We run the youth drone-racing league of a regional education authority and buy by open tender. We need a five-inch first-person-view racing quadcopter frame that takes the flight gear we already hold on contract.

1. Volume: 100 frames a year. Spares must be sold singly for three years.
2. Price: aim for 90 dollars for one set of made parts, without hardware and flight gear, and no tooling charge.
3. Motors and propellers: four 2205 motors, 27.9 mm across, with M3 holes on a 16 x 19 mm cross, and 127 mm three-blade propellers.
4. Electronics: two 36 mm square boards with M3 holes on a 30.5 mm square, a 19 mm camera with one M2 hole a side, and a video antenna for a 6.5 mm panel hole.
5. Battery: 14.8 V, 35 x 72 x 30 mm, 170 g, XT90 plug. Pilots change it between heats without tools.
6. Payload: a 0.12 kg action camera with its own 20 mm strap, looking ahead above the propellers.
7. Mass: at most 550 g ready to fly, without the action camera.
8. Storage: a case compartment of 320 x 300 x 100 mm, with propellers on and the action camera off.
9. Racing camera: tilt set by hand from level to at least 45 degrees up. Its lens stays inside its guard's outline at every angle.
10. Thrust: up to 14 N from each motor.
11. Knocks: a momentary 50 N from any direction, at an arm's end or high on the front of the camera's guard, breaks nothing. A thrown battery may pull its lead with 20 N without harm to the boards.
12. Repair: after a harder crash, a pilot changes a broken arm at the track within 15 minutes, with hand tools and no soldering.
13. Environment: dry weather outdoors, and storage in a closed car at 60 °C.

---

**What racing asks of the frame**

1. **Loads.** With its payload the craft weighs about 0.64 kg, so hovering takes 1.6 N a motor. Full thrust is 14 N a corner. The 50 N knocks are harsher, and arms will still break, so an arm must be a cheap spare.

2. **Sintered PA12.** A year's made parts may cost 100 x 90 = 9,000 dollars. Ten different pieces would need ten moulds, at no more than 900 dollars each even if the mouldings were free. Carbon plate is far stiffer, but it gives only flat pieces, and a ring cut from sheet wastes its middle. Powder printing needs no tool and makes single spares. PLA softens near the car's 60 °C; PA12 loses some stiffness there but keeps its shape. At 1.7 GPa and 48 MPa it is soft, so the shapes must supply the stiffness.

**Fitting four discs round a camera**

3. **A wide X.** The motors stand 162 mm apart across and 142 mm fore and aft. A square with the same diagonal leaves 25 mm between the front discs; this leaves 35 mm for the camera's view. The price is a gap of 15 mm between front and rear discs.

4. **Battery below, payload above.** A battery on the roof would take the action camera's only place above the propellers. Under the hub it is quick to reach, but a bare pack would touch the ground first on landing, and a stone could pierce its cells. So the strap also holds a printed skid under the pack. It is 3 mm thick, and two 2 mm runners keep a single 1.2 mm layer of strap between them off the ground. The loop takes about 160 mm of the 250 mm strap, so the strap's end doubles it under the skid. There it stands 0.4 mm below the runners and will wear, so the runners must become more than 2.4 mm high. Drop tests with a dummy must still show whether 3 mm is enough.

**Arms that bend the stiff way**

5. **Blades on edge.** Each arm is 4 mm thick and 14 mm deep at its root. The knock sets that depth: up or down at an arm's tip, with the hub held, it gives 50 N x 88 mm = 4,400 N mm at the outer root bolt. A drilled 10 mm root has 64 mm³, hence 68 MPa, and would yield from about 35 N. At 14 mm it has 129 mm³, hence 34 MPa. Thrust gives 14 N x 66 mm = 924 N mm there, hence 7 MPa. As a uniform beam the arm rises about 0.9 mm. Laid flat, the same section would rise 11 mm.

   The slot for the leads' tie is only 8 mm long between the centres of its ends. A 40 mm slot would leave a 4 mm bar above it, and half the knock would bend that bar with 25 N x 20 mm = 500 N mm, hence 47 MPa before the arm's own bending. Beside the short slot the arm's bending gives 22 MPa and the bar's 4 MPa, together 26 MPa.

6. **Separate arms in forks.** A one-piece frame would be scrapped with its first broken arm. Here each root slides 16.9 mm into a 4.2 mm slot, guided by two keys, and two M3 bolts 8.3 mm apart clamp it. The fork's two 2.5 mm walls are as deep as the root. At the inner bolt the knock gives 50 N x 96 mm = 4,800 N mm on their 161 mm³, hence 30 MPa. If keys and clamping took nothing, the outer bolt would press on the arm with 4,800 / 8.3 = 580 N, or 48 MPa on 3 x 4 mm.

7. **One motor ring.** Sideways, a lone arm would move about 0.75 mm per newton. Four mounts and four 4.6 x 3.6 mm braces form one print that shares side blows among the arms. Ears astride each arm take one bolt.

**Boards and battery strap in one small hub**

8. **Hub and stack plate.** The hub is 46 mm square with 3.8 mm walls. An X-shaped web 4 mm below its top edge carries the board screws and lets the battery strap down through its side windows. The stack plate stands on 4 mm feet above the web, so the 20 mm strap passes beneath the boards. A rubber block under the web takes the strap's pull.

9. **Lead bracket.** The battery leads and a capacitor are tied to a 13 x 4 mm tongue instead of hanging on solder. Of the 20 N pull, 14 N acts downward at 11 mm from the hub's wall, and a heel against that wall helps to take the bending.

**A lens behind its guard**

10. **Cage.** Two identical 3 mm side plates stand 22.2 mm apart. Their feet sit in lips on the hub's lugs. The standoffs are 0.2 mm short, so their screws clamp the vented top plate and the antenna plate between the walls.

11. **Tilt.** Pivoting the camera on its own holes would push the lens forward. A cradle sets the case 3 mm behind the pivot. The lens rim then swings on a 9.0 mm radius, and the plates' front edge lies 9.6 mm from the pivot. On each side a second screw runs in an arc slot. Holding 9 g at 8 mm takes under 1 N mm at rest and about 8 N mm at 56 N of thrust, which is little over 1 N of friction at the slot's 6.4 mm radius.

**Rotors and power**

12. **Thrust and torque.** The contract motors give about 9.5 N each at 27 A, or 38 N against a weight of 6.3 N. At 2,300 rpm/V they make 4.15 mN m per ampere, so 0.11 N m at peak. At the screws' smallest radius of 8 mm that is 14 N, shared by four. There is no gearing; each shaft runs in two 4 x 9 x 4 mm ball bearings.

13. **Supply.** Four motors draw 108 A at peak. The XT90 pair bears 120 A in bursts and 90 A continuously, so the flight controller eases the throttle to 80 A after five seconds above that.

14. **Wiring.** Three phase leads run along each arm under a tie through its slot. A ribbon joins the boards. The camera and video leads plug in at the board's right edge, outside the cage. The flight controller sits on four silicone grommets.

**Making**

- All ten kinds of piece are sintered PA12. Apart from two blind insert holes in the camera cradle, holes and slots are open, so that powder comes out.
- Arms lie on their broad face, and side plates and skid lie flat, so layers run along them.
- The motor ring is built pads down, so all four pads lie in one layer.
- Bought: screws, nuts, heat-set inserts, standoffs, rubber pads, ties and flight gear.

**Assembly and service**

1. Press in the heat-set nuts and inserts.
2. Slide in and bolt each arm, then lower the motor ring and bolt its ears.
3. Screw on the motors from below.
4. Solder the battery leads and capacitor to the speed controller on the bench.
5. Fit stack plate, bracket and speed controller. Solder the motor leads and tie all leads down.
6. Add the flight controller.
7. Build the cage aside, lower it into the lugs and bolt it.
8. Plug in the cage's leads, then fit propellers, battery and skid.

To change an arm, cut its tie, undo three bolts, lift that corner of the ring a few millimetres and draw the arm out.

**Check against the brief**

The release waits for the skid's higher runners, for its drop tests with a dummy battery and for every other point left open below.

- Volume and single spares: met; every piece prints singly without a tool.
- Price: not costed; one set must be quoted against the 90 dollars. Tool-free printing, the one-piece ring and the identical arms and side plates serve it.
- Motors, propellers, boards, camera and antenna: met; the motor slots take both hole circles, the propellers clear each other by 15 mm, the board screws stand 30.5 mm apart, the cradle is 19.2 mm wide inside and the antenna's hole 6.5 mm.
- Battery change: met; one strap, which also holds the skid, and one plug.
- Payload: met; its pads' tops lie at least 36 mm above the motor pads, the shaft ends at 30 mm.
- Mass: not shown yet; the estimate of 520 g is only 30 g under the limit, so the craft is to be weighed.
- Case: met, 289 x 269 x 95 mm; if the drop tests ask for a thicker skid, it and its runners may together grow by 4 mm.
- Tilt: met, 0 to 50 degrees between stops. The modelled lens, which reaches 15 mm ahead of the camera's side holes, stays at least 0.5 mm inside; the contract camera's lens must still be measured.
- Thrust: met for strength, 7 MPa at the arm's root against 48 MPa.
- 50 N end-on at an arm: met, about 4 MPa against the same limit.
- 50 N up or down at an arm's tip with the hub held: not shown as a whole. Arm and fork pass by the sums, at most 34 MPa against 48 MPa. The holes of the root bolts would see 48 MPa if the bolts bore it all, which leaves no margin, so they are to be tested, and the bolts set further apart if keys and clamping take too little. In free flight the stress at the root is estimated at 19 MPa, to be tested.
- 50 N sideways at an arm, and on the cage: to be tested. A lone arm would see 113 MPa at its fork, so the ring's share must be worked out first.
- 20 N on the battery lead: to be tested; the bracket's thinnest section is the 2.5 mm bar between its screws.
- Arm change in 15 minutes: to be tested.
- Environment: met for dry weather, which the open boards need; the closed car at 60 °C is to be tested with the strap tight round a dummy battery, since a lithium polymer pack must not be stored that hot. Real packs must come off the craft and stay out of the hot car.

The main weakness is stiffness. With 10 mm arm roots the first frame vibration would lie near 37 Hz by estimate. The 14 mm roots make the arms up to 1.4 times as stiff sideways, which may raise it to 44 Hz. That is still low, and still to be tested, so the flight controller needs low gains and strong filtering. If that spoils the handling, the same shapes can be printed in a carbon-filled PA12. The propellers reach well beyond the arm tips and stay exposed. So the radio's arming switch and its failsafe must stop all four motors, heats must be flown behind netting, and propellers come off for bench work.

design.py (build123d, millimetres) builds the pieces and their assembly, and ends with product, the parts list, where each made piece names the folder of its shop programs. Its other words: bodies: what moves as one, the first standing still; joins: how the copies of a body hold; joints: a tree, each at 0 in the pose drawn; holds_by: the pair that keeps a setting, or hand, or load; stops: copies that meet at the end of a range; cables: drawn only; order: each copy with the way it comes from, and how far; show: about six seconds of the product at work; in_place: wound, tied or threaded where it sits; carries: the load of its use; yearly: how many are made in a year; spec: the ratings, loads, sizes and flows of such a product; drives: what moves each axis; tools: tool points with their payload; balances: it walks, flies, swims or balances. Part 1 of 2:

FILE: design.py
"""Printed five-inch FPV racing quadcopter: arms on edge, a braced motor ring and a camera cage.

The nose points to -y and the craft's left side to +x. Heights count from the motor pads.
"""
import math

from build123d import *


PRINT_STUFF = "PA12"

# Fasteners and fits
M3_HOLE = 3.2
M2_HOLE = 2.2
FIT = 0.1  # play a side between two prints that bolts draw together
EDGE = 0.4  # lead-in of forks and grooves
HOLE_EDGE = 0.3  # lead-in of holes and slots
BLEND = 0.6  # on rounded edges

# Layout: a wide X
MOTOR_X, MOTOR_Y = 81, 71
ARM_ANGLE = 40  # from the cross axis
CORNERS = [(-1, 1), (-1, -1), (1, 1), (1, -1)]  # motors 1 to 4: rear right, front right, rear left, front left

# Hub
HUB_W = 46
HUB_INNER = 38.4
HUB_INNER_R = 4
HUB_TOP, HUB_BOTTOM = -2, -16
HUB_H = HUB_TOP - HUB_BOTTOM
HUB_MID = (HUB_TOP + HUB_BOTTOM) / 2
WEB_W, WEB_T = 6.4, 2
WEB_PAD_R = 5  # where the web meets the corners
WEB_TOP = -6
WEB_BOTTOM = WEB_TOP - WEB_T
FORK_W = 9.2
FORK_MOUTH = -61.7  # places along an arm count outward from its motor
FORK_FLOOR = -78.6
FORK_BLEND = 2  # between a fork and the hub's side
ROOT_BOLTS = [-66, -74.3]
KEY_H, KEY_OUT = 2, 0.7  # a key on each side of an arm's root runs in a groove of the fork and keeps the arm level
RIB_OUT, RIB_T, RIB_HEEL = 7.5, 2.4, 1.6  # the rib under each cage lug: from the arm's middle, thickness, root on the wall
LUG_T, LUG_R = 3.5, 3.6
LUG_ROOT_R, LUG_ROOT_L = 0.8, 4.4
FOOT_SEAT = (1.7, 5, 2)  # a lip on each lug, which the cage's foot drops into: how far it stands out, length, height
SHELF_T, SHELF_REACH = 1, 5
HEAD_WAY = 7.2  # for the inner root bolt's head, past the gusset under the lug

# Arm
ARM_T = 4
ARM_SEAT = -7.4  # the top edge under the motor mount
ARM_SEAT_FROM = -12
ARM_KEEL = -24
KEEL_FROM, KEEL_TO = -13, 12.7
KEEL_R = (70, 3)  # inner, outer
BELLY_FROM = -59.7
HORN = (12.7, -0.2)
HORN_R = 0.45
ARM_SHOULDER, SHOULDER_R = (20.7, -12.2), 6
ARM_TIP, TIP_R = (22.5, -15.8), 1.5
ARM_SLOT = [(-40, -10.5), (-32, -12)]  # short, so that the bars beside it stay stiff
ARM_SLOT_W = 2.2

# Motor ring
MOUNT_H = 9
MOTOR_CROSS = (16, 19)  # M3 pattern of 22xx motors
LOBE_R, LOBE_BLEND = 4.2, 3
SHAFT_WINDOW = (10, 5.2, 2)  # length, width, corner
EAR_R, EAR_Z, EAR_NECK = 3.5, -16.4, 4.2
GUSSET_OUT, GUSSET_H = 2.4, 4  # under the pad, against each ear's neck
BRACE_W, BRACE_H, BRACE_BLEND = 4.6, 3.6, 2

# Stack plate
STACK_PITCH = 30.5  # flight controller pattern, M3
STACK_T = 2
STACK_LOBE_R = 3.2
STACK_FOOT_D = 6.2
STACK_WAIST = 8.7
STACK_BAR = 12.7  # inner edge of the front and rear bars

# Cage: places are (y, z)
STANDOFF_L, CAGE_SQUEEZE = 22, 0.2  # the standoffs are short by this much, so that their screws clamp top plate and antenna plate
CAGE_GAP = STANDOFF_L + CAGE_SQUEEZE
SIDE_T, SIDE_EDGE_R = 3, 1
CAGE_OUT = CAGE_GAP / 2 + SIDE_T
FOOT_Y, FOOT_Z, FOOT_R = 26.9, 1.7, 3.6
BROW, BROW_R = (-41.7, 43.4), 5
SADDLE, SADDLE_R = (29.5, 32.7), 15
BOSS, BOSS_R = (37.3, 30), 3.1
REAR_EDGE = (33, 16)  # a point on the sweep from the boss to the rear foot
RAIL_Z = 19.4
ARCH_R = (6, 2)  # front, rear
STANDOFFS = [(-28.4, 37.4), (22.4, 30.2)]
STRAP_SLOT, STRAP_SLOT_W = [(-16.7, 30.4), (14, 26.1)], 3
PIVOT = (-26.9, 25)
TILT_SLOT_R, TILT_SLOT_W, TILT_SLOT_SPAN = 6.4, 2.4, 108
PLATE_T = 2.4
TAB_PLAY, TAB_R = 0.2, 0.6
TOP_AT, TOP_SLOPE, TOP_L = (-2.2, 34.6), 8, 37
TOP_TABS = [(-15, 7), (1.7, 5.6), (15, 7)]  # place along the plate, length
VENT_D = 1.8
VENT_PITCH, VENT_COUNT = (3.5, 6), (5, 6)
AERIAL_AT, AERIAL_RISE = (32.4, 27.8), 30
AERIAL_H, AERIAL_TAB, AERIAL_CORNER = 11, 6.6, 1.5
AERIAL_WEDGE = 2  # its tabs swell over this length and fill their slots at the root
AERIAL_HOLE = 6.5  # takes a 1/4 inch grommet or an SMA bulkhead jack


# Screws and nuts
BUTTON_D, BUTTON_H, BUTTON_KEY = 5.7, 1.65, 2  # ISO 7380 M3
BOLT_FLANGE, NUT_FLANGE = (6.9, 0.7), (8, 0.8)  # ISO 7380-2 M3, and its lock nut: they spread the clamp on the forks
ROOT_L, EAR_L, FOOT_L, CAGE_L, MOTOR_L, STACK_L = 16, 14, 8, 8, 12, 25  # lengths of the M3 screws
MOTOR_WASHER = (7, 0.5)  # ISO 10644, captive: 0.2 N m on a motor screw gives 330 N, and 13 MPa beside its slot
FOOT_NUT, FOOT_NUT_FLANGE = 4, (5.2, 0.8)  # a flanged M3 heat-set nut, as long as a side plate is thick
M2_INSERT, M2_INSERT_HOLE = (3, 4), 6  # heat-set: outside, length; depth of its hole
SUNK_D, SUNK_H, SUNK_L = 3.8, 1.2, 5  # ISO 7046 M2
SUNK_SEAT = 4.4  # ISO 15065: the countersink that takes its head flush
CAP_D, CAP_H, CAP_KEY, CAP_L = 3.8, 2, 1.5, 8  # ISO 4762 M2
LOCK_NUTS = {3: (5.5, 2.4, 4), 5: (8, 4.7, 6.2)}  # ISO 10511: across flats, hexagon, over all
WASHER = (2.2, 5, 0.3)  # ISO 7089 M2
STANDOFF_D = 5

# Motor 2205, 2300 KV
MOTOR_D, MOTOR_H = 27.9, 17.2
BASE_D, BASE_T = 25.6, 3
TUBE_D, TUBE_H = 10.6, 14
STATOR_D, STATOR_T, STATOR_Z, TEETH = 22, 5, 9, 12
COIL_H, COIL_W, COIL_FROM, COIL_TO, TOOTH_GAP = 9.4, 3, 6.6, 10, 0.9
BELL_FROM, BELL_WALL, BELL_TOP = 4.4, 1, 1.5
BELL_WINDOW, BELL_WINDOW_R, SPOKES = (4.6, 5.6, 1.4), 9.2, 6
MAGNETS, MAGNET_W, MAGNET_H, AIR_GAP = 14, 4.2, 7, 0.25
BEARING = (4, 9, 4)  # 684: bore, outside, width
BEARING_SPLIT = 5.6
BEARING_Z = [1.4, TUBE_H - BEARING[2]]
CLIP = (3.2, 7, 0.6)  # DIN 6799: groove, outside, thickness
SEAT_D, STUD_D, STUD_H = 11, 5, 13  # M5 propeller shaft
LEAD_OUT, LEAD_Z = -14, 1.5  # where the three leads leave their sleeve
KV, CELLS, CELL_VOLTS = 2300, 4, 3.7
AMPS_RATED, AMPS_PEAK = 17, 27  # 9.5 N of thrust at the peak

# Propeller 5 x 4.3, three blades
PROP_D, PROP_PITCH = 127, 109
PROP_HUB_D, PROP_HUB_H = 13, 6
BLADE = [(4.5, 7, 1.8), (12, 9.5, 1.4), (22, 13, 1.1), (34, 14.5, 1), (46, 13, 0.9), (56, 9.5, 0.8), (PROP_D / 2 - 0.1, 3.5, 0.6)]  # radius, chord, thickness
BLADE_STEEPEST, BLADE_RISE = 32, 0.03

# Board stack
BOARD_W, BOARD_T, BOARD_R = 36, 1.6, 2.7
SPACER_D, SPACER_H = 6, 3
GROMMET_D, GROMMET_NECK, GROMMET_H = 6, 4, 4.5  # 5 high, squeezed by a tenth
ESC_Z = SPACER_H
GROMMET_Z = ESC_Z + BOARD_T + SPACER_H
FC_Z = GROMMET_Z + (GROMMET_H - BOARD_T) / 2
PAD_H = 0.4  # a tinned solder pad
PHASE_X, PHASE_Y = 16.3, [4, 7, 10]
POWER_X, POWER_Y = 5.5, 18.5
PHASE_PAD, POWER_PAD, POWER_TAB = (3, 2.2), (6, 5), (19, 6, 1)
FET, FET_PITCH, FET_AT = (3.3, 3.3, 0.9), 4, (11.5, 6.5)
CHIP, CHIP_PITCH = (4, 4, 0.9), (9, 11)
SHUNT, SHUNT_Y = (6.4, 3.2, 0.8), 13
SOCKET_L, SOCKET_H, SOCKET_WALL = 4.2, 2.9, 0.5  # JST SH, 1 mm pitch
PLUG_OUT, PLUG_GRIP = 1.8, 0.04  # how far a plug stands out, and how tight it sits
RIBBON_PINS, SIGNAL_PINS, PIN_PITCH = 8, 4, 1
SIDE_PORT_Y, REAR_PORT_X = 7, 7.5  # the flight controller's sockets: camera and video on its right edge, outside the cage; receiver at its rear
MCU, OVERLAY = (10, 10, 1.4), (9.7, 4.4, 1)
FC_PARTS = [((0, -9.5), CHIP), ((-7, -10), (2.5, 2, 0.9)), ((-6, 12), (5, 5, 2.5)), ((15.5, -8.5), (3, 4, 1.5)), ((-11, 0), (5, 5, 2.5))]  # gyroscope, barometer, 5 V coil, boot button, buzzer
USB, USB_MOUTH, USB_X, USB_Z = (8.9, 3.2, 7.3), (8.3, 2.5, 6.2), 18.5, 3.1  # USB-C
CAN_D, CAN_L, CAN_LEGS, CAN_LEG_D = 8, 11.5, 3.5, 0.6  # capacitor
CAN_PAD_X, CAN_PAD_Y, CAN_Y, CAN_Z = 2.8, 20, 26, 13.5  # it lies above the battery leads, with 2 of air to each
TAPE_T = 0.6
RX, RX_PORT_X = (16, 11, 1), 4.5
RX_PARTS = [((-1.5, -2), CHIP), ((-6, 0), (3, 3, 4.4))]  # radio, ceramic aerial
VTX = (15, 13, 0.8)  # nano size: on its tape it stays 0.9 above the way of the payload's strap
VTX_PLACE, VTX_TAPE_PLACE = 15, 13.5  # along the top plate; its lead and antenna plug lie behind the long slots
VTX_PADS, VTX_PAD = (3.5, 5.3), (0.7, 1.6, PAD_H)
UFL_AT, UFL_BASE, UFL_POST = (-2, 4.8), (2.6, 2.6, 0.35), (2, 0.9)  # U.FL socket
UFL_PLUG, UFL_TAIL = (2.8, 2), (1.6, 3.4, 1.6)
VTX_PARTS = [((0, -1.7), (13, 8.5, 1.2)), (UFL_AT, UFL_BASE)]  # screening can, antenna socket
WHIP_D, WHIP_L, WHIP_IN = 3.6, 26, 3.5  # video antenna, and how far it reaches inside its plate's middle
WHIP_GROMMET = (3.2, 8.7, 5.6)  # bore, outside, height

ROOF_PAD = (3, 34, 3)  # a rubber strip each side of the vents stands 1.3 above the side plates and grips the payload

# Lead bracket
BRACKET_BAR = (18.7, 0.5)  # front edge and top: it lies on the hub's rear wall, with 2.5 of air under the battery pads
HEEL = (2, 4)  # bears against that wall: thickness, depth
TONGUE_W, TONGUE_T, TONGUE_END, TONGUE_HEAD = 13, 4, 37.5, (16, 2.2)
TONGUE_FROM = (28, 31)  # where its top and its underside come level
CAN_REST = (5, 1)  # the rib under the capacitor: width, depth of its seat
LEAD_TIE_Y = 33.8

# Camera, 19 x 19 x 20 micro size with one M2 hole a side
CAMERA_W = 19
CAMERA_FRONT, CAMERA_HOLE, CAMERA_BACK = 3, 7.5, 12.5  # behind the pivot: the cradle sets it back until its lens lies inside the side plates
LENS = [(5.2, 0.5), (4, 5.5), (5, 7.5)]  # radius, and how far it reaches ahead of the pivot
CAMERA_PORT_OUT, CAMERA_PORT_Z, CAMERA_THREAD = 2, 6, 4
CRADLE_BOSS, CRADLE_WALL_H, CRADLE_BORE, CHEEK_R = 6, 16.6, 11.2, 4
PEG_D, PEG_L = 2, 2.5
TILT, TILT_LOW, TILT_HIGH = 25, 0, 50

# Battery, under the hub
BATTERY, BATTERY_R = (35, 72, 30), 3
GRIP = (26, 3.8, 2)
STRAP_W, STRAP_T = 20, 1.2
BATTERY_TOP = HUB_BOTTOM - GRIP[2]
BLOCK = (28, STRAP_W, WEB_BOTTOM - BATTERY_TOP)  # under the web, so that the strap's pull doesn't bend it
BATTERY_BOTTOM = BATTERY_TOP - BATTERY[2]
SKID_T, SKID_R = 3, 2  # under the battery
RUNNER_L, RUNNER_H = 25, 2  # one at each end of the skid, with the strap between them
SKID_SEAT = BATTERY_BOTTOM - SKID_T  # where the strap crosses the skid
PAD_HEIGHT = RUNNER_H - SKID_SEAT  # of the motor pads above the floor
XT90, XT90_NOSE, XT90_PIN_D = (22, 10.3, 21), 11, 4.5  # its pins stand 11 apart, as the battery pads do
XT90_WALL, XT90_KEY = 1, 3
XT90_DROOP = 40  # it hangs aft and down, under the rear brace

# Wires
PHASE_D, POWER_D, SIGNAL_D, COAX_D = 1.8, 4.5, 0.7, 1.1  # 20, 12 and 30 AWG in silicone; coaxial
POWER_Z, POWER_BEND = ESC_Z + BOARD_T + PAD_H + POWER_D / 2, 14
TONGUE_TOP = POWER_Z - POWER_D / 2
# the loops of the plugged leads: point, direction, and the way in which the cores lie side by side
RIBBON_LOOP = [((0, -23.2, 4.6), (0, 0, 1), (1, 0, 0))]
CAMERA_LOOP = [((-1, -2, 22.6), (-0.4, 1, 0), (1, 0.4, 0)), ((-6, 1.5, 20.6), (-1, 0, -0.6), (0, 1, 0)), ((-13, -1.5, 17.6), (-1, -0.7, 0), (-0.7, 1, 0)),
               ((-21.5, -7, 18.1), (-1, -0.1, 0), (0, 1, 0)), ((-24.5, -7, 15.1), (0, 0, -1), (0, 1, 0))]
RECEIVER_LOOP = [((6.5, 19.5, 18.2), (0.15, 1, 0), (1, 0, 0)), ((7.5, 23.2, 15.2), (0, 0, -1), (1, 0, 0))]
VIDEO_LOOP = [((-3.8, 14, 21.5), (-0.2, -1, -0.6), (1, -0.2, 0)), ((-12, 7.5, 17.8), (-1, -0.2, -0.1), (0.2, -1, 0)), ((-21.5, 7, 18.1), (-1, 0, 0), (0, -1, 0)),
              ((-24.5, 7, 15.1), (0, 0, -1), (0, -1, 0))]
# the motor leads leave their arm after the tie and pass beside the fork, below the foot bolt's way: (x, y, z) at the rear left, and direction
PHASE_ROUTE = [((46, 35.2, -2.4), (-0.4, -1, 0)), ((41.8, 26, -2.6), (-0.5, -1, 0)), ((28.5, 11.5, 4), (-1, -0.7, 0.6))]
PHASE_LANDS = -31
TIE_AT, TIE_W, TIE_T, TIE_HEAD = -36, 2.5, 1, (4.7, 3.6, 5)


def arm_place(sx, sy):
    """The origin on a motor's axis at its pad, with x outward along the arm."""
    heading = math.degrees(math.atan2(sy * math.sin(math.radians(ARM_ANGLE)), sx * math.cos(math.radians(ARM_ANGLE))))
    return Location((sx * MOTOR_X, sy * MOTOR_Y, 0), (0, 0, heading))


def polar(radius, angle, about=(0, 0)):
    return about[0] + radius * math.cos(math.radians(angle)), about[1] + radius * math.sin(math.radians(angle))


def nearest(shapes, point):
    return shapes.sort_by_distance(point)[0]


def across(side, x, y, z):
    """A place whose z points along +x or -x."""
    return Location((side * x, y, z), (0, 90 * side, 0))


def lead_in(diameter):
    """The chamfer at the mouth of a hole that runs along -z from the origin."""
    return Cone(diameter / 2, diameter / 2 + HOLE_EDGE, HOLE_EDGE, align=DOWN, mode=Mode.SUBTRACT)


def both_faces(place, thickness):
    """The two mouths of a hole along y through a wall whose middle is at place."""
    return [place * Location((0, side * thickness / 2, 0), (-90 * side, 0, 0)) for side in (-1, 1)]


UP = (Align.CENTER, Align.CENTER, Align.MIN)
DOWN = (Align.CENTER, Align.CENTER, Align.MAX)
ARMS = [arm_place(*corner) for corner in CORNERS]
STACK_HOLES = [(sx * STACK_PITCH / 2, sy * STACK_PITCH / 2) for sx, sy in CORNERS]
MOTOR_HOLES = [polar(MOTOR_CROSS[k % 2] / 2, 45 + 90 * k) for k in range(4)]


# ---------------------------------------------------------------- printed pieces
def cage_lug():
    """The rear left lug: rounded outside, blended into its shelf, and with a lip inside that seats the cage's foot."""
    inside = CAGE_OUT + FIT
    with BuildPart() as lug:
        with BuildSketch(Plane.YZ.offset(inside)):
            with Locations((FOOT_Y, FOOT_Z)):
                Circle(LUG_R)
                Rectangle(2 * LUG_R, FOOT_Z - HUB_TOP, align=(Align.CENTER, Align.MAX))
        extrude(amount=LUG_T)
        fillet(lug.faces().sort_by(Axis.X)[-1].edges().sort_by(Axis.Z)[1:], BLEND)
        with BuildSketch(Plane.XZ.offset(LUG_R - BLEND - FOOT_Y)):
            with Locations((inside + LUG_T, HUB_TOP)):
                Rectangle(LUG_ROOT_R, LUG_ROOT_R, align=Align.MIN)
                Circle(LUG_ROOT_R, align=Align.MIN, mode=Mode.SUBTRACT)
        extrude(amount=-LUG_ROOT_L)
        with BuildSketch(Plane.YZ.offset(inside)):
            with Locations((FOOT_Y + LUG_R, HUB_TOP - SHELF_T)):
                Rectangle(*FOOT_SEAT[1:], align=(Align.MAX, Align.MIN))
            with Locations((FOOT_Y, FOOT_Z)):
                Circle(FOOT_R, mode=Mode.SUBTRACT)
        extrude(amount=-FOOT_SEAT[0])
        with Locations(Location((inside + LUG_T, FOOT_Y, FOOT_Z), (0, 90, 0))):
            Cylinder(M3_HOLE / 2, LUG_T, align=DOWN, mode=Mode.SUBTRACT)
            lead_in(M3_HOLE)
    return lug.part


def make_hub():
    """A square ring with an X web inside, four forks for the arms and four lugs for the cage."""
    corner, lug_x = arm_place(1, 1), CAGE_OUT + FIT
    fork_l = FORK_MOUTH - FORK_FLOOR
    with BuildPart() as hub:
        # one quarter: wall, fork and rib
        with BuildSketch(Plane.XY.offset(HUB_BOTTOM)) as plan:
            Rectangle(HUB_W / 2, HUB_W / 2, align=Align.MIN)
            with Locations(corner * Pos(FORK_MOUTH, -FORK_W / 2)):
                Rectangle(fork_l + FORK_W, FORK_W, align=(Align.MAX, Align.MIN))
            fillet(nearest(plan.vertices(), (HUB_W / 2, STACK_PITCH / 2)), FORK_BLEND)
            with Locations(corner * Pos(FORK_FLOOR, 0)):
                Rectangle(RIB_T, RIB_OUT, align=(Align.MAX, Align.MIN))
            with Locations((lug_x, HUB_W / 2)):
                Rectangle(LUG_T, RIB_HEEL, align=Align.MIN)
            RectangleRounded(HUB_INNER, HUB_INNER, HUB_INNER_R, mode=Mode.SUBTRACT)
        extrude(amount=HUB_H)
        # the gusset that leads a blow on the cage into the wall
        with BuildSketch(Plane.YZ.offset(lug_x)):
            wall, tip, under = HUB_W / 2, FOOT_Y + LUG_R, HUB_TOP - SHELF_T
            Polygon((wall, under), (wall, under - (tip - wall)), (tip, under), align=None)
        extrude(amount=LUG_T)
        with Locations(corner * Location((ROOT_BOLTS[1], FORK_W / 2, HUB_MID), (-90, 0, 0))):
            Cylinder(HEAD_WAY / 2, fork_l, align=UP, mode=Mode.SUBTRACT)
        # the lug on its shelf
        with BuildSketch(Plane.XY.offset(HUB_TOP)):
            with BuildLine():
                heel = (lug_x + LUG_T + SHELF_REACH, FOOT_Y)
                toe = (lug_x + LUG_T, FOOT_Y + LUG_R)
                Polyline(toe, (lug_x, toe[1]), (lug_x, HUB_W / 2), (toe[0], HUB_W / 2), heel)
                RadiusArc(heel, toe, SHELF_REACH)
            make_face()
        extrude(amount=SHELF_T, dir=(0, 0, -1))
        add(cage_lug())
        # the fork's slot, its lead-in, the grooves for the arm's keys and the two bolt holes
        with BuildSketch(Plane.XY.offset(HUB_BOTTOM)):
            with Locations(corner * Pos(FORK_MOUTH, 0)):
                Rectangle(fork_l, ARM_T + 2 * FIT, align=(Align.MAX, Align.CENTER))
                RegularPolygon(ARM_T / 2 + FIT + EDGE, 4)
        extrude(amount=HUB_H, mode=Mode.SUBTRACT)
        with Locations(corner * Pos(FORK_MOUTH, 0, HUB_MID)):
            Box(fork_l, ARM_T + 2 * (KEY_OUT + FIT), KEY_H + 2 * FIT, align=(Align.MAX, Align.CENTER, Align.CENTER), mode=Mode.SUBTRACT)
        for s in ROOT_BOLTS:
            with Locations(corner * Location((s, 0, HUB_MID), (90, 0, 0))):
                Cylinder(M3_HOLE / 2, FORK_W, mode=Mode.SUBTRACT)
            with Locations(*both_faces(corner * Pos(s, 0, HUB_MID), FORK_W)):
                lead_in(M3_HOLE)
        mirror(about=Plane.YZ)
        mirror(about=Plane.XZ)
        # the web that carries the stack and the battery strap
        with BuildSketch(Plane.XY.offset(WEB_BOTTOM)):
            for angle in (45, -45):
                Rectangle(2 * HUB_W, WEB_W, rotation=angle)
            with Locations(*STACK_HOLES):
                Circle(WEB_PAD_R)
            RectangleRounded(HUB_INNER, HUB_INNER, HUB_INNER_R, mode=Mode.INTERSECT)
            with Locations(*STACK_HOLES):
                Circle(M3_HOLE / 2, mode=Mode.SUBTRACT)
        extrude(amount=WEB_T)
    return hub.part


def make_arm():
    """A blade on edge: its root stops on the fork's floor, and its keel, tip and horn meet an obstacle before the motor does. It is the piece that a crash spends."""
    root = FORK_FLOOR
    with BuildPart() as arm:
        with BuildSketch(Plane.XZ) as blade:
            Polygon((root, HUB_TOP), (root, HUB_BOTTOM), (BELLY_FROM, HUB_BOTTOM), (KEEL_FROM, ARM_KEEL), (KEEL_TO, ARM_KEEL), ARM_TIP, ARM_SHOULDER,
                    HORN, (HORN[0], ARM_SEAT), (ARM_SEAT_FROM, ARM_SEAT), (FORK_MOUTH, HUB_TOP), align=None)
            for place, radius in (((KEEL_FROM, ARM_KEEL), KEEL_R[0]), ((KEEL_TO, ARM_KEEL), KEEL_R[1]), (ARM_TIP, TIP_R), (ARM_SHOULDER, SHOULDER_R), (HORN, HORN_R)):
                fillet(nearest(blade.vertices(), place), radius)
            middle = (Vector(ARM_SLOT[0]) + Vector(ARM_SLOT[1])) / 2
            SlotCenterPoint(middle, ARM_SLOT[1], ARM_SLOT_W, mode=Mode.SUBTRACT)
        extrude(amount=ARM_T / 2, both=True)
        chamfer(arm.faces().sort_by(Axis.X)[0].edges().filter_by(Axis.Z), EDGE)  # lead-in to the fork
        with BuildSketch(Plane.XZ) as key:
            with Locations((root + EDGE, HUB_MID)):
                Rectangle(FORK_MOUTH - root - 2 * EDGE, KEY_H, align=(Align.MIN, Align.CENTER))
            chamfer(key.vertices().group_by(Axis.X)[0], EDGE)
        extrude(amount=ARM_T / 2 + KEY_OUT, both=True)
        with BuildSketch(Plane.XZ):
            with Locations(*[(s, HUB_MID) for s in ROOT_BOLTS], (0, EAR_Z)):
                Circle(M3_HOLE / 2)
        extrude(amount=ARM_T, both=True, mode=Mode.SUBTRACT)
        with Locations(*both_faces(Pos(0, 0, EAR_Z), ARM_T)):
            lead_in(M3_HOLE)
    return arm.part


def motor_pad():
    """The outline of a motor mount's four lobes."""
    with BuildSketch() as pad:
        for angle in (45, -45):
            SlotCenterToCenter(MOTOR_CROSS[1], 2 * LOBE_R, rotation=angle)
        fillet(pad.vertices().sort_by_distance((0, 0, 0))[:4], LOBE_BLEND)
    return pad.sketch


def mount_ears():
    """Two round ears that straddle the arm, on necks slim enough for the motor screws' washers."""
    with BuildPart() as ears:
        with BuildSketch(Plane.XZ):
            with Locations((0, EAR_Z)):
                Circle(EAR_R)
                Rectangle(EAR_NECK, -EAR_Z - MOUNT_H, align=(Align.CENTER, Align.MIN))
                Circle(M3_HOLE / 2, mode=Mode.SUBTRACT)
        extrude(amount=FORK_W / 2, both=True)
        with BuildSketch(Plane.YZ):
            Polygon((FORK_W / 2, -MOUNT_H), (FORK_W / 2, -MOUNT_H - GUSSET_H), (FORK_W / 2 + GUSSET_OUT, -MOUNT_H), align=None)
            mirror(about=Plane.YZ)
        extrude(amount=EAR_NECK / 2, both=True)
        with Locations(*both_faces(Pos(0, 0, EAR_Z), FORK_W)):
            lead_in(M3_HOLE)
    return ears.part


def make_motor_ring():
    """Four motor mounts and the four braces between them, flush on top and printed as one."""
    inner, outer, corner = MOTOR_CROSS[0] / 2, MOTOR_CROSS[1] / 2, arm_place(1, 1)
    with BuildPart() as ring:
        # one quarter: a mount and two half braces
        with BuildSketch() as plan:
            with Locations(corner):
                add(motor_pad())
            with Locations((0, MOTOR_Y)):
                Rectangle(MOTOR_X, BRACE_W, align=(Align.MIN, Align.CENTER))
            with Locations((MOTOR_X, 0)):
                Rectangle(BRACE_W, MOTOR_Y, align=(Align.CENTER, Align.MIN))
            roots = [place for side in (-BRACE_W / 2, BRACE_W / 2) for place in ((MOTOR_X - outer - LOBE_R, MOTOR_Y + side), (MOTOR_X + side, MOTOR_Y - outer - LOBE_R))]
            fillet([nearest(plan.vertices(), place) for place in roots], BRACE_BLEND)
        extrude(amount=-BRACE_H)
        fillet([edge for edge in ring.faces().sort_by(Axis.Z)[-1].edges() if min(edge.center().X, edge.center().Y) > BRACE_W], BLEND)
        with BuildSketch(Plane.XY.offset(-BRACE_H)):
            with Locations(corner):
                add(motor_pad())
        extrude(amount=BRACE_H - MOUNT_H)
        with Locations(corner):
            add(mount_ears())
        with BuildSketch(Plane(corner * Plane.YZ.location)):  # the groove for the arm, with a lead-in between the ears
            with Locations((0, ARM_SEAT)):
                Rectangle(ARM_T + 2 * FIT, -ARM_KEEL, align=(Align.CENTER, Align.MAX))
            with Locations((0, EAR_Z - EAR_R)):
                RegularPolygon(ARM_T / 2 + FIT + EDGE, 4)
        extrude(amount=2 * outer, both=True, mode=Mode.SUBTRACT)
        with BuildSketch(Plane(corner)):
            RectangleRounded(*SHAFT_WINDOW)
            with PolarLocations((inner + outer) / 2, 4, 45):
                SlotCenterToCenter(outer - inner, M3_HOLE)
        extrude(amount=-MOUNT_H, mode=Mode.SUBTRACT)
        mirror(about=Plane.YZ)
        mirror(about=Plane.XZ)
    return ring.part


def make_stack_plate():
    """Carries the boards on four feet, clear of the battery strap that crosses the hub's web."""
    half = STACK_PITCH / 2
    edge, apex = half + STACK_LOBE_R, WEB_W / math.sqrt(2)
    waist_r = (half**2 + (half - STACK_WAIST) ** 2 - STACK_LOBE_R**2) / (2 * (edge - STACK_WAIST))  # tangent to both lobes
    lobe = Vector(half, half)
    touch = lobe + (Vector(STACK_WAIST + waist_r, 0) - lobe).normalized() * STACK_LOBE_R
    with BuildPart() as plate:
        with BuildSketch():
            with BuildLine():
                Line((0, edge), (half, edge))
                TangentArc((half, edge), touch, tangent=(1, 0))
                RadiusArc(touch, (STACK_WAIST, 0), -waist_r)
                mirror(about=Plane.XZ)
                mirror(about=Plane.YZ)
            make_face()
            with PolarLocations(0, 2):
                Polygon((0, apex), (STACK_BAR - apex, STACK_BAR), (apex - STACK_BAR, STACK_BAR), align=None, mode=Mode.SUBTRACT)
        extrude(amount=-STACK_T)
        fillet(plate.faces().sort_by(Axis.Z)[-1].outer_wire().edges(), BLEND)
        with Locations(*[(x, y, WEB_TOP) for x, y in STACK_HOLES]):
            Cylinder(STACK_FOOT_D / 2, -WEB_TOP - STACK_T, align=UP)
        with Locations(*STACK_HOLES):
            Hole(M3_HOLE / 2)
    return plate.part


def make_side_plate():
    """One wall of the cage: raked front leg, slotted rail, slim rear leg and a boss that takes the antenna plate."""
    front, rear = (-FOOT_Y, FOOT_Z), (FOOT_Y, FOOT_Z)
    to_brow = Vector(BROW) - Vector(front)
    rake = math.degrees(math.atan2(to_brow.Y, to_brow.X) + math.acos(FOOT_R / to_brow.length))
    to_saddle = Vector(SADDLE) - Vector(BOSS)
    crest = math.degrees(math.atan2(to_saddle.Y, to_saddle.X) - math.acos(BOSS_R / to_saddle.length))
    arch = [(-FOOT_Y + FOOT_R, RAIL_Z), (FOOT_Y - FOOT_R, RAIL_Z)]
    with BuildPart() as side:
        with BuildSketch(Plane.YZ) as wall:
            with BuildLine():
                Polyline(polar(FOOT_R, rake, front), BROW, SADDLE, polar(BOSS_R, crest, BOSS))
                boss = ThreePointArc(polar(BOSS_R, crest, BOSS), polar(BOSS_R, AERIAL_RISE, BOSS), polar(BOSS_R, -AERIAL_RISE, BOSS))
                Spline(boss @ 1, REAR_EDGE, polar(FOOT_R, 0, rear), tangents=(boss % 1, (0, -1)))
                CenterArc(rear, FOOT_R, 0, -180)
                Polyline(polar(FOOT_R, 180, rear), arch[1], arch[0], polar(FOOT_R, 0, front))
                CenterArc(front, FOOT_R, 0, rake - 360)
            make_face()
            for place, radius in ((BROW, BROW_R), (SADDLE, SADDLE_R), *zip(arch, ARCH_R)):
                fillet(nearest(wall.vertices(), place), radius)
        extrude(amount=SIDE_T / 2, both=True)
        fillet([edge for face in side.faces().filter_by(Axis.X) for edge in face.edges()], SIDE_EDGE_R)
        with BuildSketch(Plane.YZ):
            SlotCenterPoint((Vector(STRAP_SLOT[0]) + Vector(STRAP_SLOT[1])) / 2, STRAP_SLOT[1], STRAP_SLOT_W)
            for place, length in TOP_TABS:
                with Locations(polar(place, -TOP_SLOPE, TOP_AT)):
                    RectangleRounded(length + 2 * TAB_PLAY, PLATE_T + 2 * TAB_PLAY, TAB_R + TAB_PLAY, rotation=-TOP_SLOPE)
            with Locations(AERIAL_AT):
                RectangleRounded(PLATE_T + 2 * TAB_PLAY, AERIAL_TAB + 2 * TAB_PLAY, TAB_R + TAB_PLAY, rotation=AERIAL_RISE)
            with Locations(*STANDOFFS):
                Circle(M3_HOLE / 2)
        extrude(amount=SIDE_T, both=True, mode=Mode.SUBTRACT)
        chamfer([edge for face in side.faces().filter_by(Axis.X) for wire in face.inner_wires() for edge in wire.edges()], HOLE_EDGE)
        with BuildSketch(Plane.YZ):
            with Locations(front, rear):
                Circle(FOOT_NUT / 2)  # the heat-set nuts line these holes
            with Locations(PIVOT):
                Circle(M2_HOLE / 2)
            with BuildLine(mode=Mode.PRIVATE):
                swing = CenterArc(PIVOT, TILT_SLOT_R, 0, TILT_SLOT_SPAN)
            SlotArc(swing, TILT_SLOT_W)
        extrude(amount=SIDE_T, both=True, mode=Mode.SUBTRACT)
    return side.part


def tabs(places):
    """Tabs that reach through both side plates, with their long edges broken."""
    with BuildPart() as bars:
        with BuildSketch(Plane.YZ) as ends:
            for place, length in places:
                with Locations((place, 0)):
                    Rectangle(length, PLATE_T)
            chamfer(ends.vertices(), TAB_R)
        extrude(amount=CAGE_OUT, both=True)
    return bars.part


def make_top_plate():
    """The vented roof of the cage; its six tabs lie in the side plates."""
    with BuildPart() as top:
        Box(CAGE_GAP, TOP_L, PLATE_T)
        add(tabs(TOP_TABS))
        with BuildSketch():
            for fewer in (0, 1):  # staggered rows
                with GridLocations(*VENT_PITCH, VENT_COUNT[0] - fewer, VENT_COUNT[1] - fewer):
                    Circle(VENT_D / 2)
        extrude(amount=PLATE_T, both=True, mode=Mode.SUBTRACT)
    return top.part


def make_antenna_plate():
    """Stands between the rear bosses and carries the video antenna."""
    with BuildPart() as plate:
        with BuildSketch():
            RectangleRounded(CAGE_GAP, AERIAL_H, AERIAL_CORNER)
        extrude(amount=PLATE_T / 2, both=True)
        add(tabs([(0, AERIAL_TAB)]))
        with BuildSketch(Plane.XZ):
            root, flat, face = CAGE_GAP / 2, CAGE_GAP / 2 + 2 * HOLE_EDGE, PLATE_T / 2
            Polygon((root, -face - TAB_PLAY), (flat, -face - TAB_PLAY), (root + AERIAL_WEDGE, -face), (root + AERIAL_WEDGE, face), (flat, face + TAB_PLAY), (root, face + TAB_PLAY), align=None)
            mirror(about=Plane.YZ)
        extrude(amount=AERIAL_TAB / 2 - TAB_R, both=True)
        with BuildSketch():
            Circle(AERIAL_HOLE / 2)
        extrude(amount=PLATE_T, both=True, mode=Mode.SUBTRACT)
    return plate.part


# Places on the camera's cradle are (y, z) from its pivot
OVERRUN = math.degrees((TILT_SLOT_W - PEG_D) / 2 / TILT_SLOT_R)  # of a peg or an M2 screw, into the round end of the slot
PEG = polar(TILT_SLOT_R, TILT_HIGH - OVERRUN)  # meets the slot's rear end at full tilt
CLAMP_HOLES = [(0, 0), polar(TILT_SLOT_R, TILT_LOW + TILT_SLOT_SPAN + OVERRUN)]  # the pivot, and the screw that meets the slot's front end when level


def make_camera_cradle():
    """Takes a stock camera by its two side holes and the front of its case, and carries the threads and stops of the tilt"""
    half = CAGE_GAP / 2
    with BuildPart() as cradle:
        with BuildSketch(Plane.YZ):
            with Locations(*CLAMP_HOLES, PEG):
                Circle(CRADLE_BOSS / 2)
            with Locations((CAMERA_HOLE, 0)):
                Circle(CHEEK_R)
            Rectangle(CAMERA_FRONT, CRADLE_WALL_H, align=(Align.MIN, Align.CENTER))
            make_hull()
        extrude(amount=half, both=True)
        with BuildSketch():  # the room for the case, with a lead-in
            with Locations((0, CAMERA_FRONT)):
                Rectangle(CAMERA_W + 2 * FIT, CAMERA_BACK, align=(Align.CENTER, Align.MIN))
            with Locations((0, CAMERA_HOLE + CHEEK_R)):
                RegularPolygon(CAMERA_W / 2 + FIT + EDGE, 4)
            with Locations((0, CAMERA_FRONT)):
                Rectangle(CAGE_GAP, CAGE_GAP, align=(Align.CENTER, Align.MAX), mode=Mode.SUBTRACT)
        extrude(amount=CAMERA_W, both=True, mode=Mode.SUBTRACT)
        with BuildSketch(Plane.XZ):
            Circle(CRADLE_BORE / 2)
        extrude(amount=CRADLE_BOSS, both=True, mode=Mode.SUBTRACT)
        for side in (-1, 1):
            with Locations(across(side, half, *PEG)):
                Cylinder(PEG_D / 2, PEG_L, align=UP)
            chamfer(cradle.edges().sort_by(Axis.X)[0 if side < 0 else -1], HOLE_EDGE)
            with Locations(*[across(side, half, *place) for place in CLAMP_HOLES]):
                Cylinder(M2_INSERT[0] / 2, M2_INSERT_HOLE, align=DOWN, mode=Mode.SUBTRACT)
            with Locations(across(side, half, CAMERA_HOLE, 0)):
                CounterSinkHole(M2_HOLE / 2, SUNK_SEAT / 2 + FIT, M2_INSERT_HOLE, 90)
    return cradle.part


def make_lead_bracket():
    """Spaces the speed controller at its rear screws only. Battery leads and capacitor are tied to its tongue, so that no pull reaches their pads"""
    half, wall, (front, top), under = STACK_PITCH / 2, HUB_W / 2, BRACKET_BAR, TONGUE_TOP - TONGUE_T
    with BuildPart() as bracket:
        with BuildSketch(Plane.XY.offset(HUB_TOP)):
            with Locations((0, front)):
                Rectangle(STACK_PITCH + SPACER_D, wall - FIT - front, align=(Align.CENTER, Align.MIN))
        extrude(amount=top - HUB_TOP)
        with BuildSketch():
            with Locations(*[(side * half, half - SPACER_D / 2) for side in (-1, 1)]):
                RectangleRounded(SPACER_D, wall - FIT - half + SPACER_D / 2, SPACER_D / 3, align=(Align.CENTER, Align.MIN))
            with Locations((-half, half), (half, half)):
                Circle(M3_HOLE / 2, mode=Mode.SUBTRACT)
        extrude(amount=SPACER_H)
        with BuildSketch(Plane.YZ):
            Polygon((front, HUB_TOP), (wall, HUB_TOP), (wall, HUB_TOP - HEEL[1]), (wall + HEEL[0], HUB_TOP - HEEL[1]), (TONGUE_FROM[1], under), (TONGUE_END, under),
                    (TONGUE_END, TONGUE_TOP), (TONGUE_FROM[0], TONGUE_TOP), (wall, top), (front, top), align=None)
        extrude(amount=TONGUE_W / 2, both=True)
        with Locations((0, TONGUE_END, under)):
            Box(*TONGUE_HEAD, TONGUE_T, align=(Align.CENTER, Align.MAX, Align.MIN))
        with BuildSketch(Plane.XZ.offset(-TONGUE_END)):
            with Locations((0, TONGUE_TOP)):
                Rectangle(CAN_REST[0], CAN_Z - CAN_D / 2 + CAN_REST[1] - TONGUE_TOP, align=(Align.CENTER, Align.MIN))
            with Locations((0, CAN_Z)):
                Circle(CAN_D / 2, mode=Mode.SUBTRACT)
        extrude(amount=TONGUE_END - TONGUE_FROM[0])
    return bracket.part


def make_skid():
    """Keeps stones off the battery's cells; the strap runs between its runners, which clear one layer of it."""
    with BuildPart() as skid:
        Box(*BATTERY[:2], SKID_T, align=DOWN)
        fillet(skid.edges().filter_by(Axis.Y).group_by(Axis.Z)[0], SKID_R)
        with Locations(*[(0, side * (BATTERY[1] - RUNNER_L) / 2, -SKID_T) for side in (-1, 1)]):
            Box(BATTERY[0] - 2 * BATTERY_R, RUNNER_L, RUNNER_H, align=DOWN)
    return skid.part


# ---------------------------------------------------------------- bought: fasteners
def make_button_screw(length, flanged=False):
    with BuildPart() as screw:
        with BuildSketch(Plane.XZ):
            with BuildLine():
                Polyline((BUTTON_KEY * 0.6, BUTTON_H), (0, BUTTON_H), (0, -length), (1.15, -length), (1.5, 0.35 - length), (1.5, 0), (BUTTON_D / 2, 0), (BUTTON_D / 2, 0.25))
                RadiusArc((BUTTON_D / 2, 0.25), (BUTTON_KEY * 0.6, BUTTON_H), -BUTTON_D / 2)
            make_face()
        revolve(axis=Axis.Z)
        if flanged:
            Cylinder(BOLT_FLANGE[0] / 2, BOLT_FLANGE[1], align=UP)
        with BuildSketch(Plane.XY.offset(BUTTON_H)):
            RegularPolygon(BUTTON_KEY / 2, 6, major_radius=False)
        extrude(amount=-1.1, mode=Mode.SUBTRACT)
    return screw.part


def make_motor_screw():
    """The origin is the face of its captive washer."""
    outside, thickness = MOTOR_WASHER
    with BuildPart() as screw:
        Cylinder(outside / 2, thickness, align=UP)
        with Locations((0, 0, thickness)):
            add(make_button_screw(MOTOR_L))
    return screw.part


def make_sunk_screw():
    """The origin is the top of its head."""
    with BuildPart() as screw:
        Cylinder(SUNK_D / 2, SUNK_H, align=DOWN)
        chamfer(screw.edges().sort_by(Axis.Z)[0], SUNK_D / 2 - 1)
        Cylinder(1, SUNK_L, align=DOWN)
        chamfer(screw.edges().sort_by(Axis.Z)[0], 0.2)
        with BuildSketch():
            for angle in (0, 90):
                Rectangle(1.9, 0.5, rotation=angle)
        extrude(amount=-0.8, mode=Mode.SUBTRACT)
    return screw.part


def make_foot_nut():
    """Its flange stands on z = 0, and its knurled shank points to -z."""
    with BuildPart() as nut:
        Cylinder(FOOT_NUT_FLANGE[0] / 2, FOOT_NUT_FLANGE[1], align=UP)
        Cylinder(FOOT_NUT / 2, SIDE_T, align=DOWN)
        chamfer(nut.edges().sort_by(Axis.Z)[0], 0.2)
        Hole(1.5)
    return nut.part


def make_insert():
    with BuildPart() as insert:
        Cylinder(M2_INSERT[0] / 2, M2_INSERT[1], align=DOWN)
        Hole(1)
    return insert.part


def make_cap_screw(length):
    with BuildPart() as screw:
        Cylinder(CAP_D / 2, CAP_H, align=UP)
        Cylinder(1, length, align=DOWN)
        chamfer(screw.edges().group_by(Axis.Z)[0] + screw.edges().group_by(Axis.Z)[-1], 0.2)
        with BuildSketch(Plane.XY.offset(CAP_H)):
            RegularPolygon(CAP_KEY / 2, 6, major_radius=False)
        extrude(amount=-1.1, mode=Mode.SUBTRACT)
    return screw.part


def make_lock_nut(thread):
    flats, hexagon, height = LOCK_NUTS[thread]
    with BuildPart() as nut:
        Cylinder(flats * 0.47, height, align=UP)
        fillet(nut.edges().sort_by(Axis.Z)[-1], flats / 14)
        with BuildSketch():
            RegularPolygon(flats / 2, 6, major_radius=False)
        extrude(amount=hexagon)
        Hole(thread / 2)
    return nut.part


def make_flange_nut():
    with BuildPart() as nut:
        Cylinder(NUT_FLANGE[0] / 2, NUT_FLANGE[1], align=UP)
        Hole(1.5)
        with Locations((0, 0, NUT_FLANGE[1])):
            add(make_lock_nut(3))
    return nut.part


def make_board_standoff():
    with BuildPart() as standoff:
        with BuildSketch():
            RegularPolygon(LOCK_NUTS[3][0] / 2, 6, major_radius=False)
        extrude(amount=SPACER_H)
        Hole(1.5)
    return standoff.part


def make_sleeve(bore, outside, length):
    """A washer, spacer or standoff."""
    with BuildPart() as sleeve:
        Cylinder(outside / 2, length, align=UP)
        Hole(bore / 2)
    return sleeve.part


def make_grommet():
    with BuildPart() as grommet:
        Cylinder(GROMMET_D / 2, GROMMET_H, align=UP)
        fillet(grommet.edges().filter_by(GeomType.CIRCLE), 0.5)
        with BuildSketch(Plane.XY.offset(FC_Z - GROMMET_Z)):
            Circle(GROMMET_D)
            Circle(GROMMET_NECK / 2, mode=Mode.SUBTRACT)
        extrude(amount=BOARD_T, mode=Mode.SUBTRACT)
        Hole(1.5)
    return grommet.part


def arm_top(s):
    return HUB_TOP + (ARM_SEAT - HUB_TOP) * max(s - FORK_MOUTH, 0) / (ARM_SEAT_FROM - FORK_MOUTH)


def make_cable_tie():
    """Drawn closed through an arm's slot, round its upper bar and three leads; the origin is on the arm's top edge."""
    (s0, z0), (s1, z1) = ARM_SLOT
    slope = (z1 - z0) / (s1 - s0)
    under = z0 + slope * (TIE_AT + TIE_W / 2 - s0) + ARM_SLOT_W / 2 * math.hypot(1, slope) - arm_top(TIE_AT)
    wide, over = 1.5 * PHASE_D + FIT, PHASE_D + 3 * FIT
    with BuildPart() as tie:
        with BuildSketch(Plane.YZ):
            inner = Polygon((-ARM_T / 2, under), (ARM_T / 2, under), (wide, 0), (wide, over), (-wide, over), (-wide, 0), align=None)
            offset(amount=TIE_T)
            add(inner, mode=Mode.SUBTRACT)
        extrude(amount=TIE_W / 2, both=True)
        with Locations((0, wide + TIE_HEAD[1] / 2, under / 2)):
            Box(*TIE_HEAD)
    return tie.part


def make_lead_tie():
    """Drawn closed round the bracket's tongue, both battery leads and the capacitor."""
    with BuildPart() as tie:
        with BuildSketch(Plane.XZ) as loop:
            with Locations((0, TONGUE_TOP)):
                Rectangle(TONGUE_W, TONGUE_T, align=(Align.CENTER, Align.MAX))
            with Locations((0, CAN_Z)):
                Circle(CAN_D / 2)
            with Locations((-POWER_X, POWER_Z), (POWER_X, POWER_Z)):
                Circle(POWER_D / 2)
            inner = make_hull()
            offset(amount=TIE_T)
            add(inner, mode=Mode.SUBTRACT)
        extrude(amount=TIE_W / 2, both=True)
        with Locations((0, 0, TONGUE_TOP - TONGUE_T)):
            Box(TIE_HEAD[2], *TIE_HEAD[:2], align=DOWN)
    return tie.part


# ---------------------------------------------------------------- bought: motor and propeller
def make_motor_base():
    """The foot with its four M3 holes, the bearing tube and the sleeve of the leads."""
    with BuildPart() as base:
        with BuildSketch():
            Circle(BASE_D / 2)
            with PolarLocations(BASE_D / 2, 4):
                Circle(BASE_D / 6, mode=Mode.SUBTRACT)
        extrude(amount=BASE_T)
        Cylinder(TUBE_D / 2, TUBE_H, align=UP)
        with BuildSketch(Plane.YZ.offset(LEAD_OUT)):
            with Locations((0, LEAD_Z)):
                SlotCenterToCenter(2 * PHASE_D, PHASE_D + 0.6)
        extrude(amount=-LEAD_OUT - TUBE_D / 2)
        Hole(CLIP[1] / 2 + 0.3)
        Cylinder(BEARING[1] / 2, BEARING_Z[0] + BEARING[2], align=UP, mode=Mode.SUBTRACT)
        with Locations((0, 0, BEARING_Z[1])):
            Cylinder(BEARING[1] / 2, BEARING[2], align=UP, mode=Mode.SUBTRACT)
        with Locations(*MOTOR_HOLES):
            Cylinder(1.5, BASE_T, align=UP, mode=Mode.SUBTRACT)
    return base.part


def make_motor_stator():
    """Twelve laminated teeth, each with its coil."""
    with BuildPart() as stator:
        with BuildSketch(Plane.XY.offset(STATOR_Z)):
            Circle(STATOR_D / 2)
            with PolarLocations(STATOR_D / 2, TEETH, 180 / TEETH):
                Rectangle(STATOR_D - 2 * COIL_FROM, TOOTH_GAP, mode=Mode.SUBTRACT)
        extrude(amount=STATOR_T / 2, both=True)
        with BuildSketch(*[Plane.YZ.rotated((0, 0, k * 360 / TEETH)).offset(COIL_FROM) for k in range(TEETH)]):
            with Locations((0, STATOR_Z)):
                SlotOverall(COIL_H, COIL_W, rotation=90)
        extrude(amount=COIL_TO - COIL_FROM)
        Hole(TUBE_D / 2)
    return stator.part


def make_motor_bell():
    """The steel ring with fourteen magnets, the spoked top and the shaft."""
    clip_z = BEARING_Z[0] - CLIP[2]
    with BuildPart() as bell:
        with BuildSketch(Plane.XZ):
            rim, top = MOTOR_D / 2, MOTOR_H - 1
            Polygon((0, 0.2), (BEARING[0] / 2, 0.2), (BEARING[0] / 2, clip_z), (CLIP[0] / 2, clip_z), (CLIP[0] / 2, BEARING_Z[0]), (BEARING[0] / 2, BEARING_Z[0]),
                    (BEARING[0] / 2, TUBE_H), (BEARING_SPLIT / 2 - FIT, TUBE_H), (BEARING_SPLIT / 2 - FIT, top - BELL_TOP), (rim - BELL_WALL, top - BELL_TOP),
                    (rim - BELL_WALL, BELL_FROM), (rim, BELL_FROM), (rim, top - 1), (rim - 1, top), (SEAT_D / 2, top), (SEAT_D / 2, MOTOR_H),
                    (STUD_D / 2, MOTOR_H), (STUD_D / 2, MOTOR_H + STUD_H - 0.5), (STUD_D / 2 - 0.5, MOTOR_H + STUD_H), (0, MOTOR_H + STUD_H), align=None)
        revolve(axis=Axis.Z)
        with BuildSketch(Plane.XY.offset(STATOR_Z)):
            with PolarLocations(STATOR_D / 2 + AIR_GAP, MAGNETS):
                Rectangle(rim - BELL_WALL - STATOR_D / 2, MAGNET_W, align=(Align.MIN, Align.CENTER))
        extrude(amount=MAGNET_H / 2, both=True)
        with BuildSketch(Plane.XY.offset(top)):
            with PolarLocations(BELL_WINDOW_R, SPOKES):
                RectangleRounded(*BELL_WINDOW)
        extrude(amount=-BELL_TOP, mode=Mode.SUBTRACT)
    return bell.part


def make_shaft_clip():
    with BuildPart() as clip:
        with BuildSketch():
            Circle(CLIP[1] / 2)
            Circle(CLIP[0] / 2, mode=Mode.SUBTRACT)
            Rectangle(CLIP[1], CLIP[0] * 0.85, align=(Align.MIN, Align.CENTER), mode=Mode.SUBTRACT)
        extrude(amount=CLIP[2])
    return clip.part


def make_propeller(clockwise):
    """Three twisted, cambered blades, whose pitch eases off toward the hub."""
    with BuildPart() as blade:
        for radius, chord, thick in BLADE:
            angle = min(math.degrees(math.atan(PROP_PITCH / (2 * math.pi * radius))), BLADE_STEEPEST)
            middle = (0, PROP_HUB_H / 2 + radius * BLADE_RISE)
            nose, tail = polar(chord / 2, angle, middle), polar(-chord / 2, angle, middle)
            with BuildSketch(Plane.YZ.offset(radius)):
                with BuildLine():
                    for rise in (0.8 * thick, -0.2 * thick):
                        ThreePointArc(nose, polar(rise, angle + 90, middle), tail)
                make_face()
        loft()
    with BuildPart() as propeller:
        Cylinder(PROP_HUB_D / 2, PROP_HUB_H, align=UP)
        with PolarLocations(0, 3):
            add(blade.part)
        Hole(STUD_D / 2 + 0.05)
        if clockwise:
            mirror(about=Plane.XZ, mode=Mode.REPLACE)
    return propeller.part


# ---------------------------------------------------------------- bought: boards and plugs
def socket(pins):
    """A side-entry JST SH socket that stands on z = 0, with its mouth at y = 0 facing +y."""
    with BuildPart() as shell:
        Box(pins + 2, SOCKET_L, SOCKET_H, align=(Align.CENTER, Align.MAX, Align.MIN))
        with Locations((0, 0, SOCKET_H / 2)):
            add(make_plug(pins, tight=0), mode=Mode.SUBTRACT)
    return shell.part


def make_plug(pins, tight=PLUG_GRIP):
    """A JST SH plug with its key; the origin is the middle of the socket's mouth."""
    depth, high = SOCKET_L - 2 * SOCKET_WALL, SOCKET_H - 2 * SOCKET_WALL
    with BuildPart() as plug:
        Box(pins + 1 + tight, depth, high + tight, align=(Align.CENTER, Align.MAX, Align.CENTER))
        Box(pins + 2, PLUG_OUT, SOCKET_H - SOCKET_WALL, align=(Align.CENTER, Align.MIN, Align.CENTER))
        with Locations((0, 0, -high / 2)):
            with GridLocations(pins + 1, 0, 2, 1):
                Box(0.8, depth, 1, align=(Align.CENTER, Align.MAX, Align.CENTER), mode=Mode.SUBTRACT)  # key ways
    return plug.part

FRONT_PORT = Location((0, -BOARD_W / 2, 0), (180, 0, 0))  # sockets, each in its unit's own coordinates; this one lies under its board, clear of the camera
FC_PORTS = {"camera": Location((-BOARD_W / 2, -SIDE_PORT_Y, BOARD_T), (0, 0, 90)), "receiver": Pos(REAR_PORT_X, BOARD_W / 2, BOARD_T),
            "video": Location((-BOARD_W / 2, SIDE_PORT_Y, BOARD_T), (0, 0, 90))}
RX_PORT = Pos(RX_PORT_X, RX[1] / 2, RX[2])
UFL_PORT = Pos(*UFL_AT, VTX[2] + UFL_BASE[2])
CAMERA_PORT = Pos(0, CAMERA_BACK + CAMERA_PORT_OUT, CAMERA_PORT_Z - SOCKET_H / 2)


def make_speed_controller():
    """Four three-phase bridges on one board, with pads for the motors at its sides and for the battery at its rear."""
    with BuildPart() as esc:
        with BuildSketch():
            RectangleRounded(BOARD_W, BOARD_W, BOARD_R)
            with Locations((0, POWER_Y)):
                RectangleRounded(*POWER_TAB)
            with Locations(*STACK_HOLES):
                Circle(M3_HOLE / 2, mode=Mode.SUBTRACT)
        extrude(amount=BOARD_T)
        for z, side in ((BOARD_T, UP), (0, DOWN)):  # 24 power transistors
            with Locations(*[(sx * FET_AT[0], sy * FET_AT[1], z) for sx, sy in CORNERS]):
                with GridLocations(0, FET_PITCH, 1, 3):
                    Box(*FET, align=side)
        with Locations((0, 0, BOARD_T)):
            with GridLocations(*CHIP_PITCH, 2, 2):
                Box(*CHIP, align=UP)  # one processor a motor
            with Locations(*[(sx * PHASE_X, sy * y) for sx, sy in CORNERS for y in PHASE_Y]):
                Box(*PHASE_PAD, PAD_H, align=UP)
            with Locations((-POWER_X, POWER_Y), (POWER_X, POWER_Y)):
                Box(*POWER_PAD, PAD_H, align=UP)
        with Locations((0, SHUNT_Y)):
            Box(*SHUNT, align=DOWN)
        with Locations(FRONT_PORT):
            add(socket(RIBBON_PINS))
    return esc.part


def make_flight_controller():
    with BuildPart() as fc:
        with BuildSketch():
            RectangleRounded(BOARD_W, BOARD_W, BOARD_R)
            with Locations(*STACK_HOLES):
                Circle(GROMMET_NECK / 2, mode=Mode.SUBTRACT)
        extrude(amount=BOARD_T)
        with Locations((0, 0, BOARD_T)):
            Box(*MCU, align=UP)
            for place, size in FC_PARTS:
                with Locations(place):
                    Box(*size, align=UP)
        Box(*OVERLAY, align=DOWN)
        for (wide, high, deep), mode in ((USB, Mode.ADD), (USB_MOUTH, Mode.SUBTRACT)):
            with BuildSketch(Plane.YZ.offset(USB_X)):
                with Locations((0, USB_Z)):
                    SlotOverall(wide, high)
            extrude(amount=-deep, mode=mode)
        with Locations(FRONT_PORT):
            add(socket(RIBBON_PINS))
        with Locations(*FC_PORTS.values()):
            add(socket(SIGNAL_PINS))
    return fc.part


def make_capacitor():
    """The can lies along +y on the bracket's rib; the origin is between its legs, on the pads."""
    reach, rise, leg = CAN_Y - CAN_PAD_Y, CAN_Z - ESC_Z - BOARD_T - PAD_H, CAN_LEG_D
    drop = reach / 2
    with BuildPart() as can:
        with BuildSketch():  # the sleeved legs spread to the pads
            with BuildLine():
                Polyline((CAN_LEGS / 2, reach + 1), (CAN_LEGS / 2, reach - 0.5), (CAN_PAD_X, drop + 1), (CAN_PAD_X, -2))
            trace(line_width=leg)
            mirror(about=Plane.YZ)
        extrude(amount=rise + leg)
        with BuildSketch(Plane.YZ):  # and bend down to them
            Polygon((-2, 0), (drop, 0), (drop, rise - leg / 2), (reach + 1, rise - leg / 2), (reach + 1, rise + leg / 2), (drop - leg, rise + leg / 2), (drop - leg, leg), (-2, leg), align=None)
        extrude(amount=CAN_D, both=True, mode=Mode.INTERSECT)
        with Locations(Location((0, reach, rise), (-90, 0, 0))):
            Cylinder(CAN_D / 2, CAN_L, align=UP)
        fillet(can.edges().filter_by(GeomType.CIRCLE), 0.6)
    return can.part


def make_receiver():
    with BuildPart() as rx:
        Box(*RX, align=UP)
        for place, size in RX_PARTS:
            with Locations((*place, RX[2])):
                Box(*size, align=UP)
        with Locations(RX_PORT):
            add(socket(SIGNAL_PINS))
    return rx.part


def make_transmitter():
    with BuildPart() as vtx:
        Box(*VTX, align=UP)
        for place, size in VTX_PARTS:
            with Locations((*place, VTX[2])):
                Box(*size, align=UP)
        with Locations(UFL_PORT):
            Cylinder(UFL_POST[0] / 2, UFL_POST[1], align=UP)
        with Locations((*VTX_PADS, VTX[2])):
            with GridLocations(PIN_PITCH, 0, SIGNAL_PINS, 1):
                Box(*VTX_PAD, align=UP)
    return vtx.part


def make_pad(size):
    """Foam tape or a rubber pad."""
    with BuildPart() as pad:
        Box(*size, align=UP)
    return pad.part


def make_antenna_plug():
    """A U.FL plug; its pigtail leaves along +y."""
    with BuildPart() as plug:
        Cylinder(UFL_PLUG[0] / 2, UFL_PLUG[1], align=UP)
        with Locations((0, 0, UFL_PLUG[1])):
            Box(*UFL_TAIL, align=(Align.CENTER, Align.MIN, Align.MAX))
        Cylinder((UFL_POST[0] - PLUG_GRIP) / 2, UFL_POST[1], align=UP, mode=Mode.SUBTRACT)
    return plug.part


def make_antenna_grommet():
    """The origin is the middle of its groove."""
    bore, outside, height = WHIP_GROMMET
    with BuildPart() as grommet:
        Cylinder(outside / 2, height)
        fillet(grommet.edges().filter_by(GeomType.CIRCLE), 0.6)
        with BuildSketch():
            Circle(outside)
            Circle(AERIAL_HOLE / 2, mode=Mode.SUBTRACT)
        extrude(amount=PLATE_T / 2, both=True, mode=Mode.SUBTRACT)
        Hole(bore / 2)
    return grommet.part


def make_antenna():
    """A sleeve dipole in a soft sheath, which gives way to a blow; the origin is where its pigtail leaves."""
    with BuildPart() as antenna:
        Cylinder(WHIP_D / 2, WHIP_L, align=UP)
        fillet(antenna.edges().filter_by(GeomType.CIRCLE), 1)
    return antenna.part


def make_camera():
    """It looks along -y; the origin is on its cradle's pivot."""
    with BuildPart() as camera:
        with Locations((0, (CAMERA_BACK + CAMERA_FRONT) / 2, 0)):
            Box(CAMERA_W, CAMERA_BACK - CAMERA_FRONT, CAMERA_W)
        fillet(camera.edges().filter_by(Axis.Y), 1.5)
        for start, (radius, reach) in zip((-CAMERA_FRONT, LENS[0][1], LENS[1][1]), LENS):
            with BuildSketch(Plane.XZ.offset(start)):
                Circle(radius)
            extrude(amount=reach - start)
        with BuildSketch(Plane.XZ.offset(LENS[2][1])):
            Circle(LENS[1][0] - 0.5)
        extrude(amount=-0.5, mode=Mode.SUBTRACT)  # the glass lies behind its rim
        with Locations(*[across(side, CAMERA_W / 2, CAMERA_HOLE, 0) for side in (-1, 1)]):
            Cylinder(1, CAMERA_THREAD, align=DOWN, mode=Mode.SUBTRACT)
        with Locations(CAMERA_PORT):
            add(socket(SIGNAL_PINS))
            with Locations((0, 0, SOCKET_H / 2)):
                add(make_plug(SIGNAL_PINS, tight=0), mode=Mode.SUBTRACT)
    return camera.part


# ---------------------------------------------------------------- bought: supply
def make_battery():
    with BuildPart() as pack:
        Box(*BATTERY, align=DOWN)
        fillet(pack.edges(), BATTERY_R)
    return pack.part
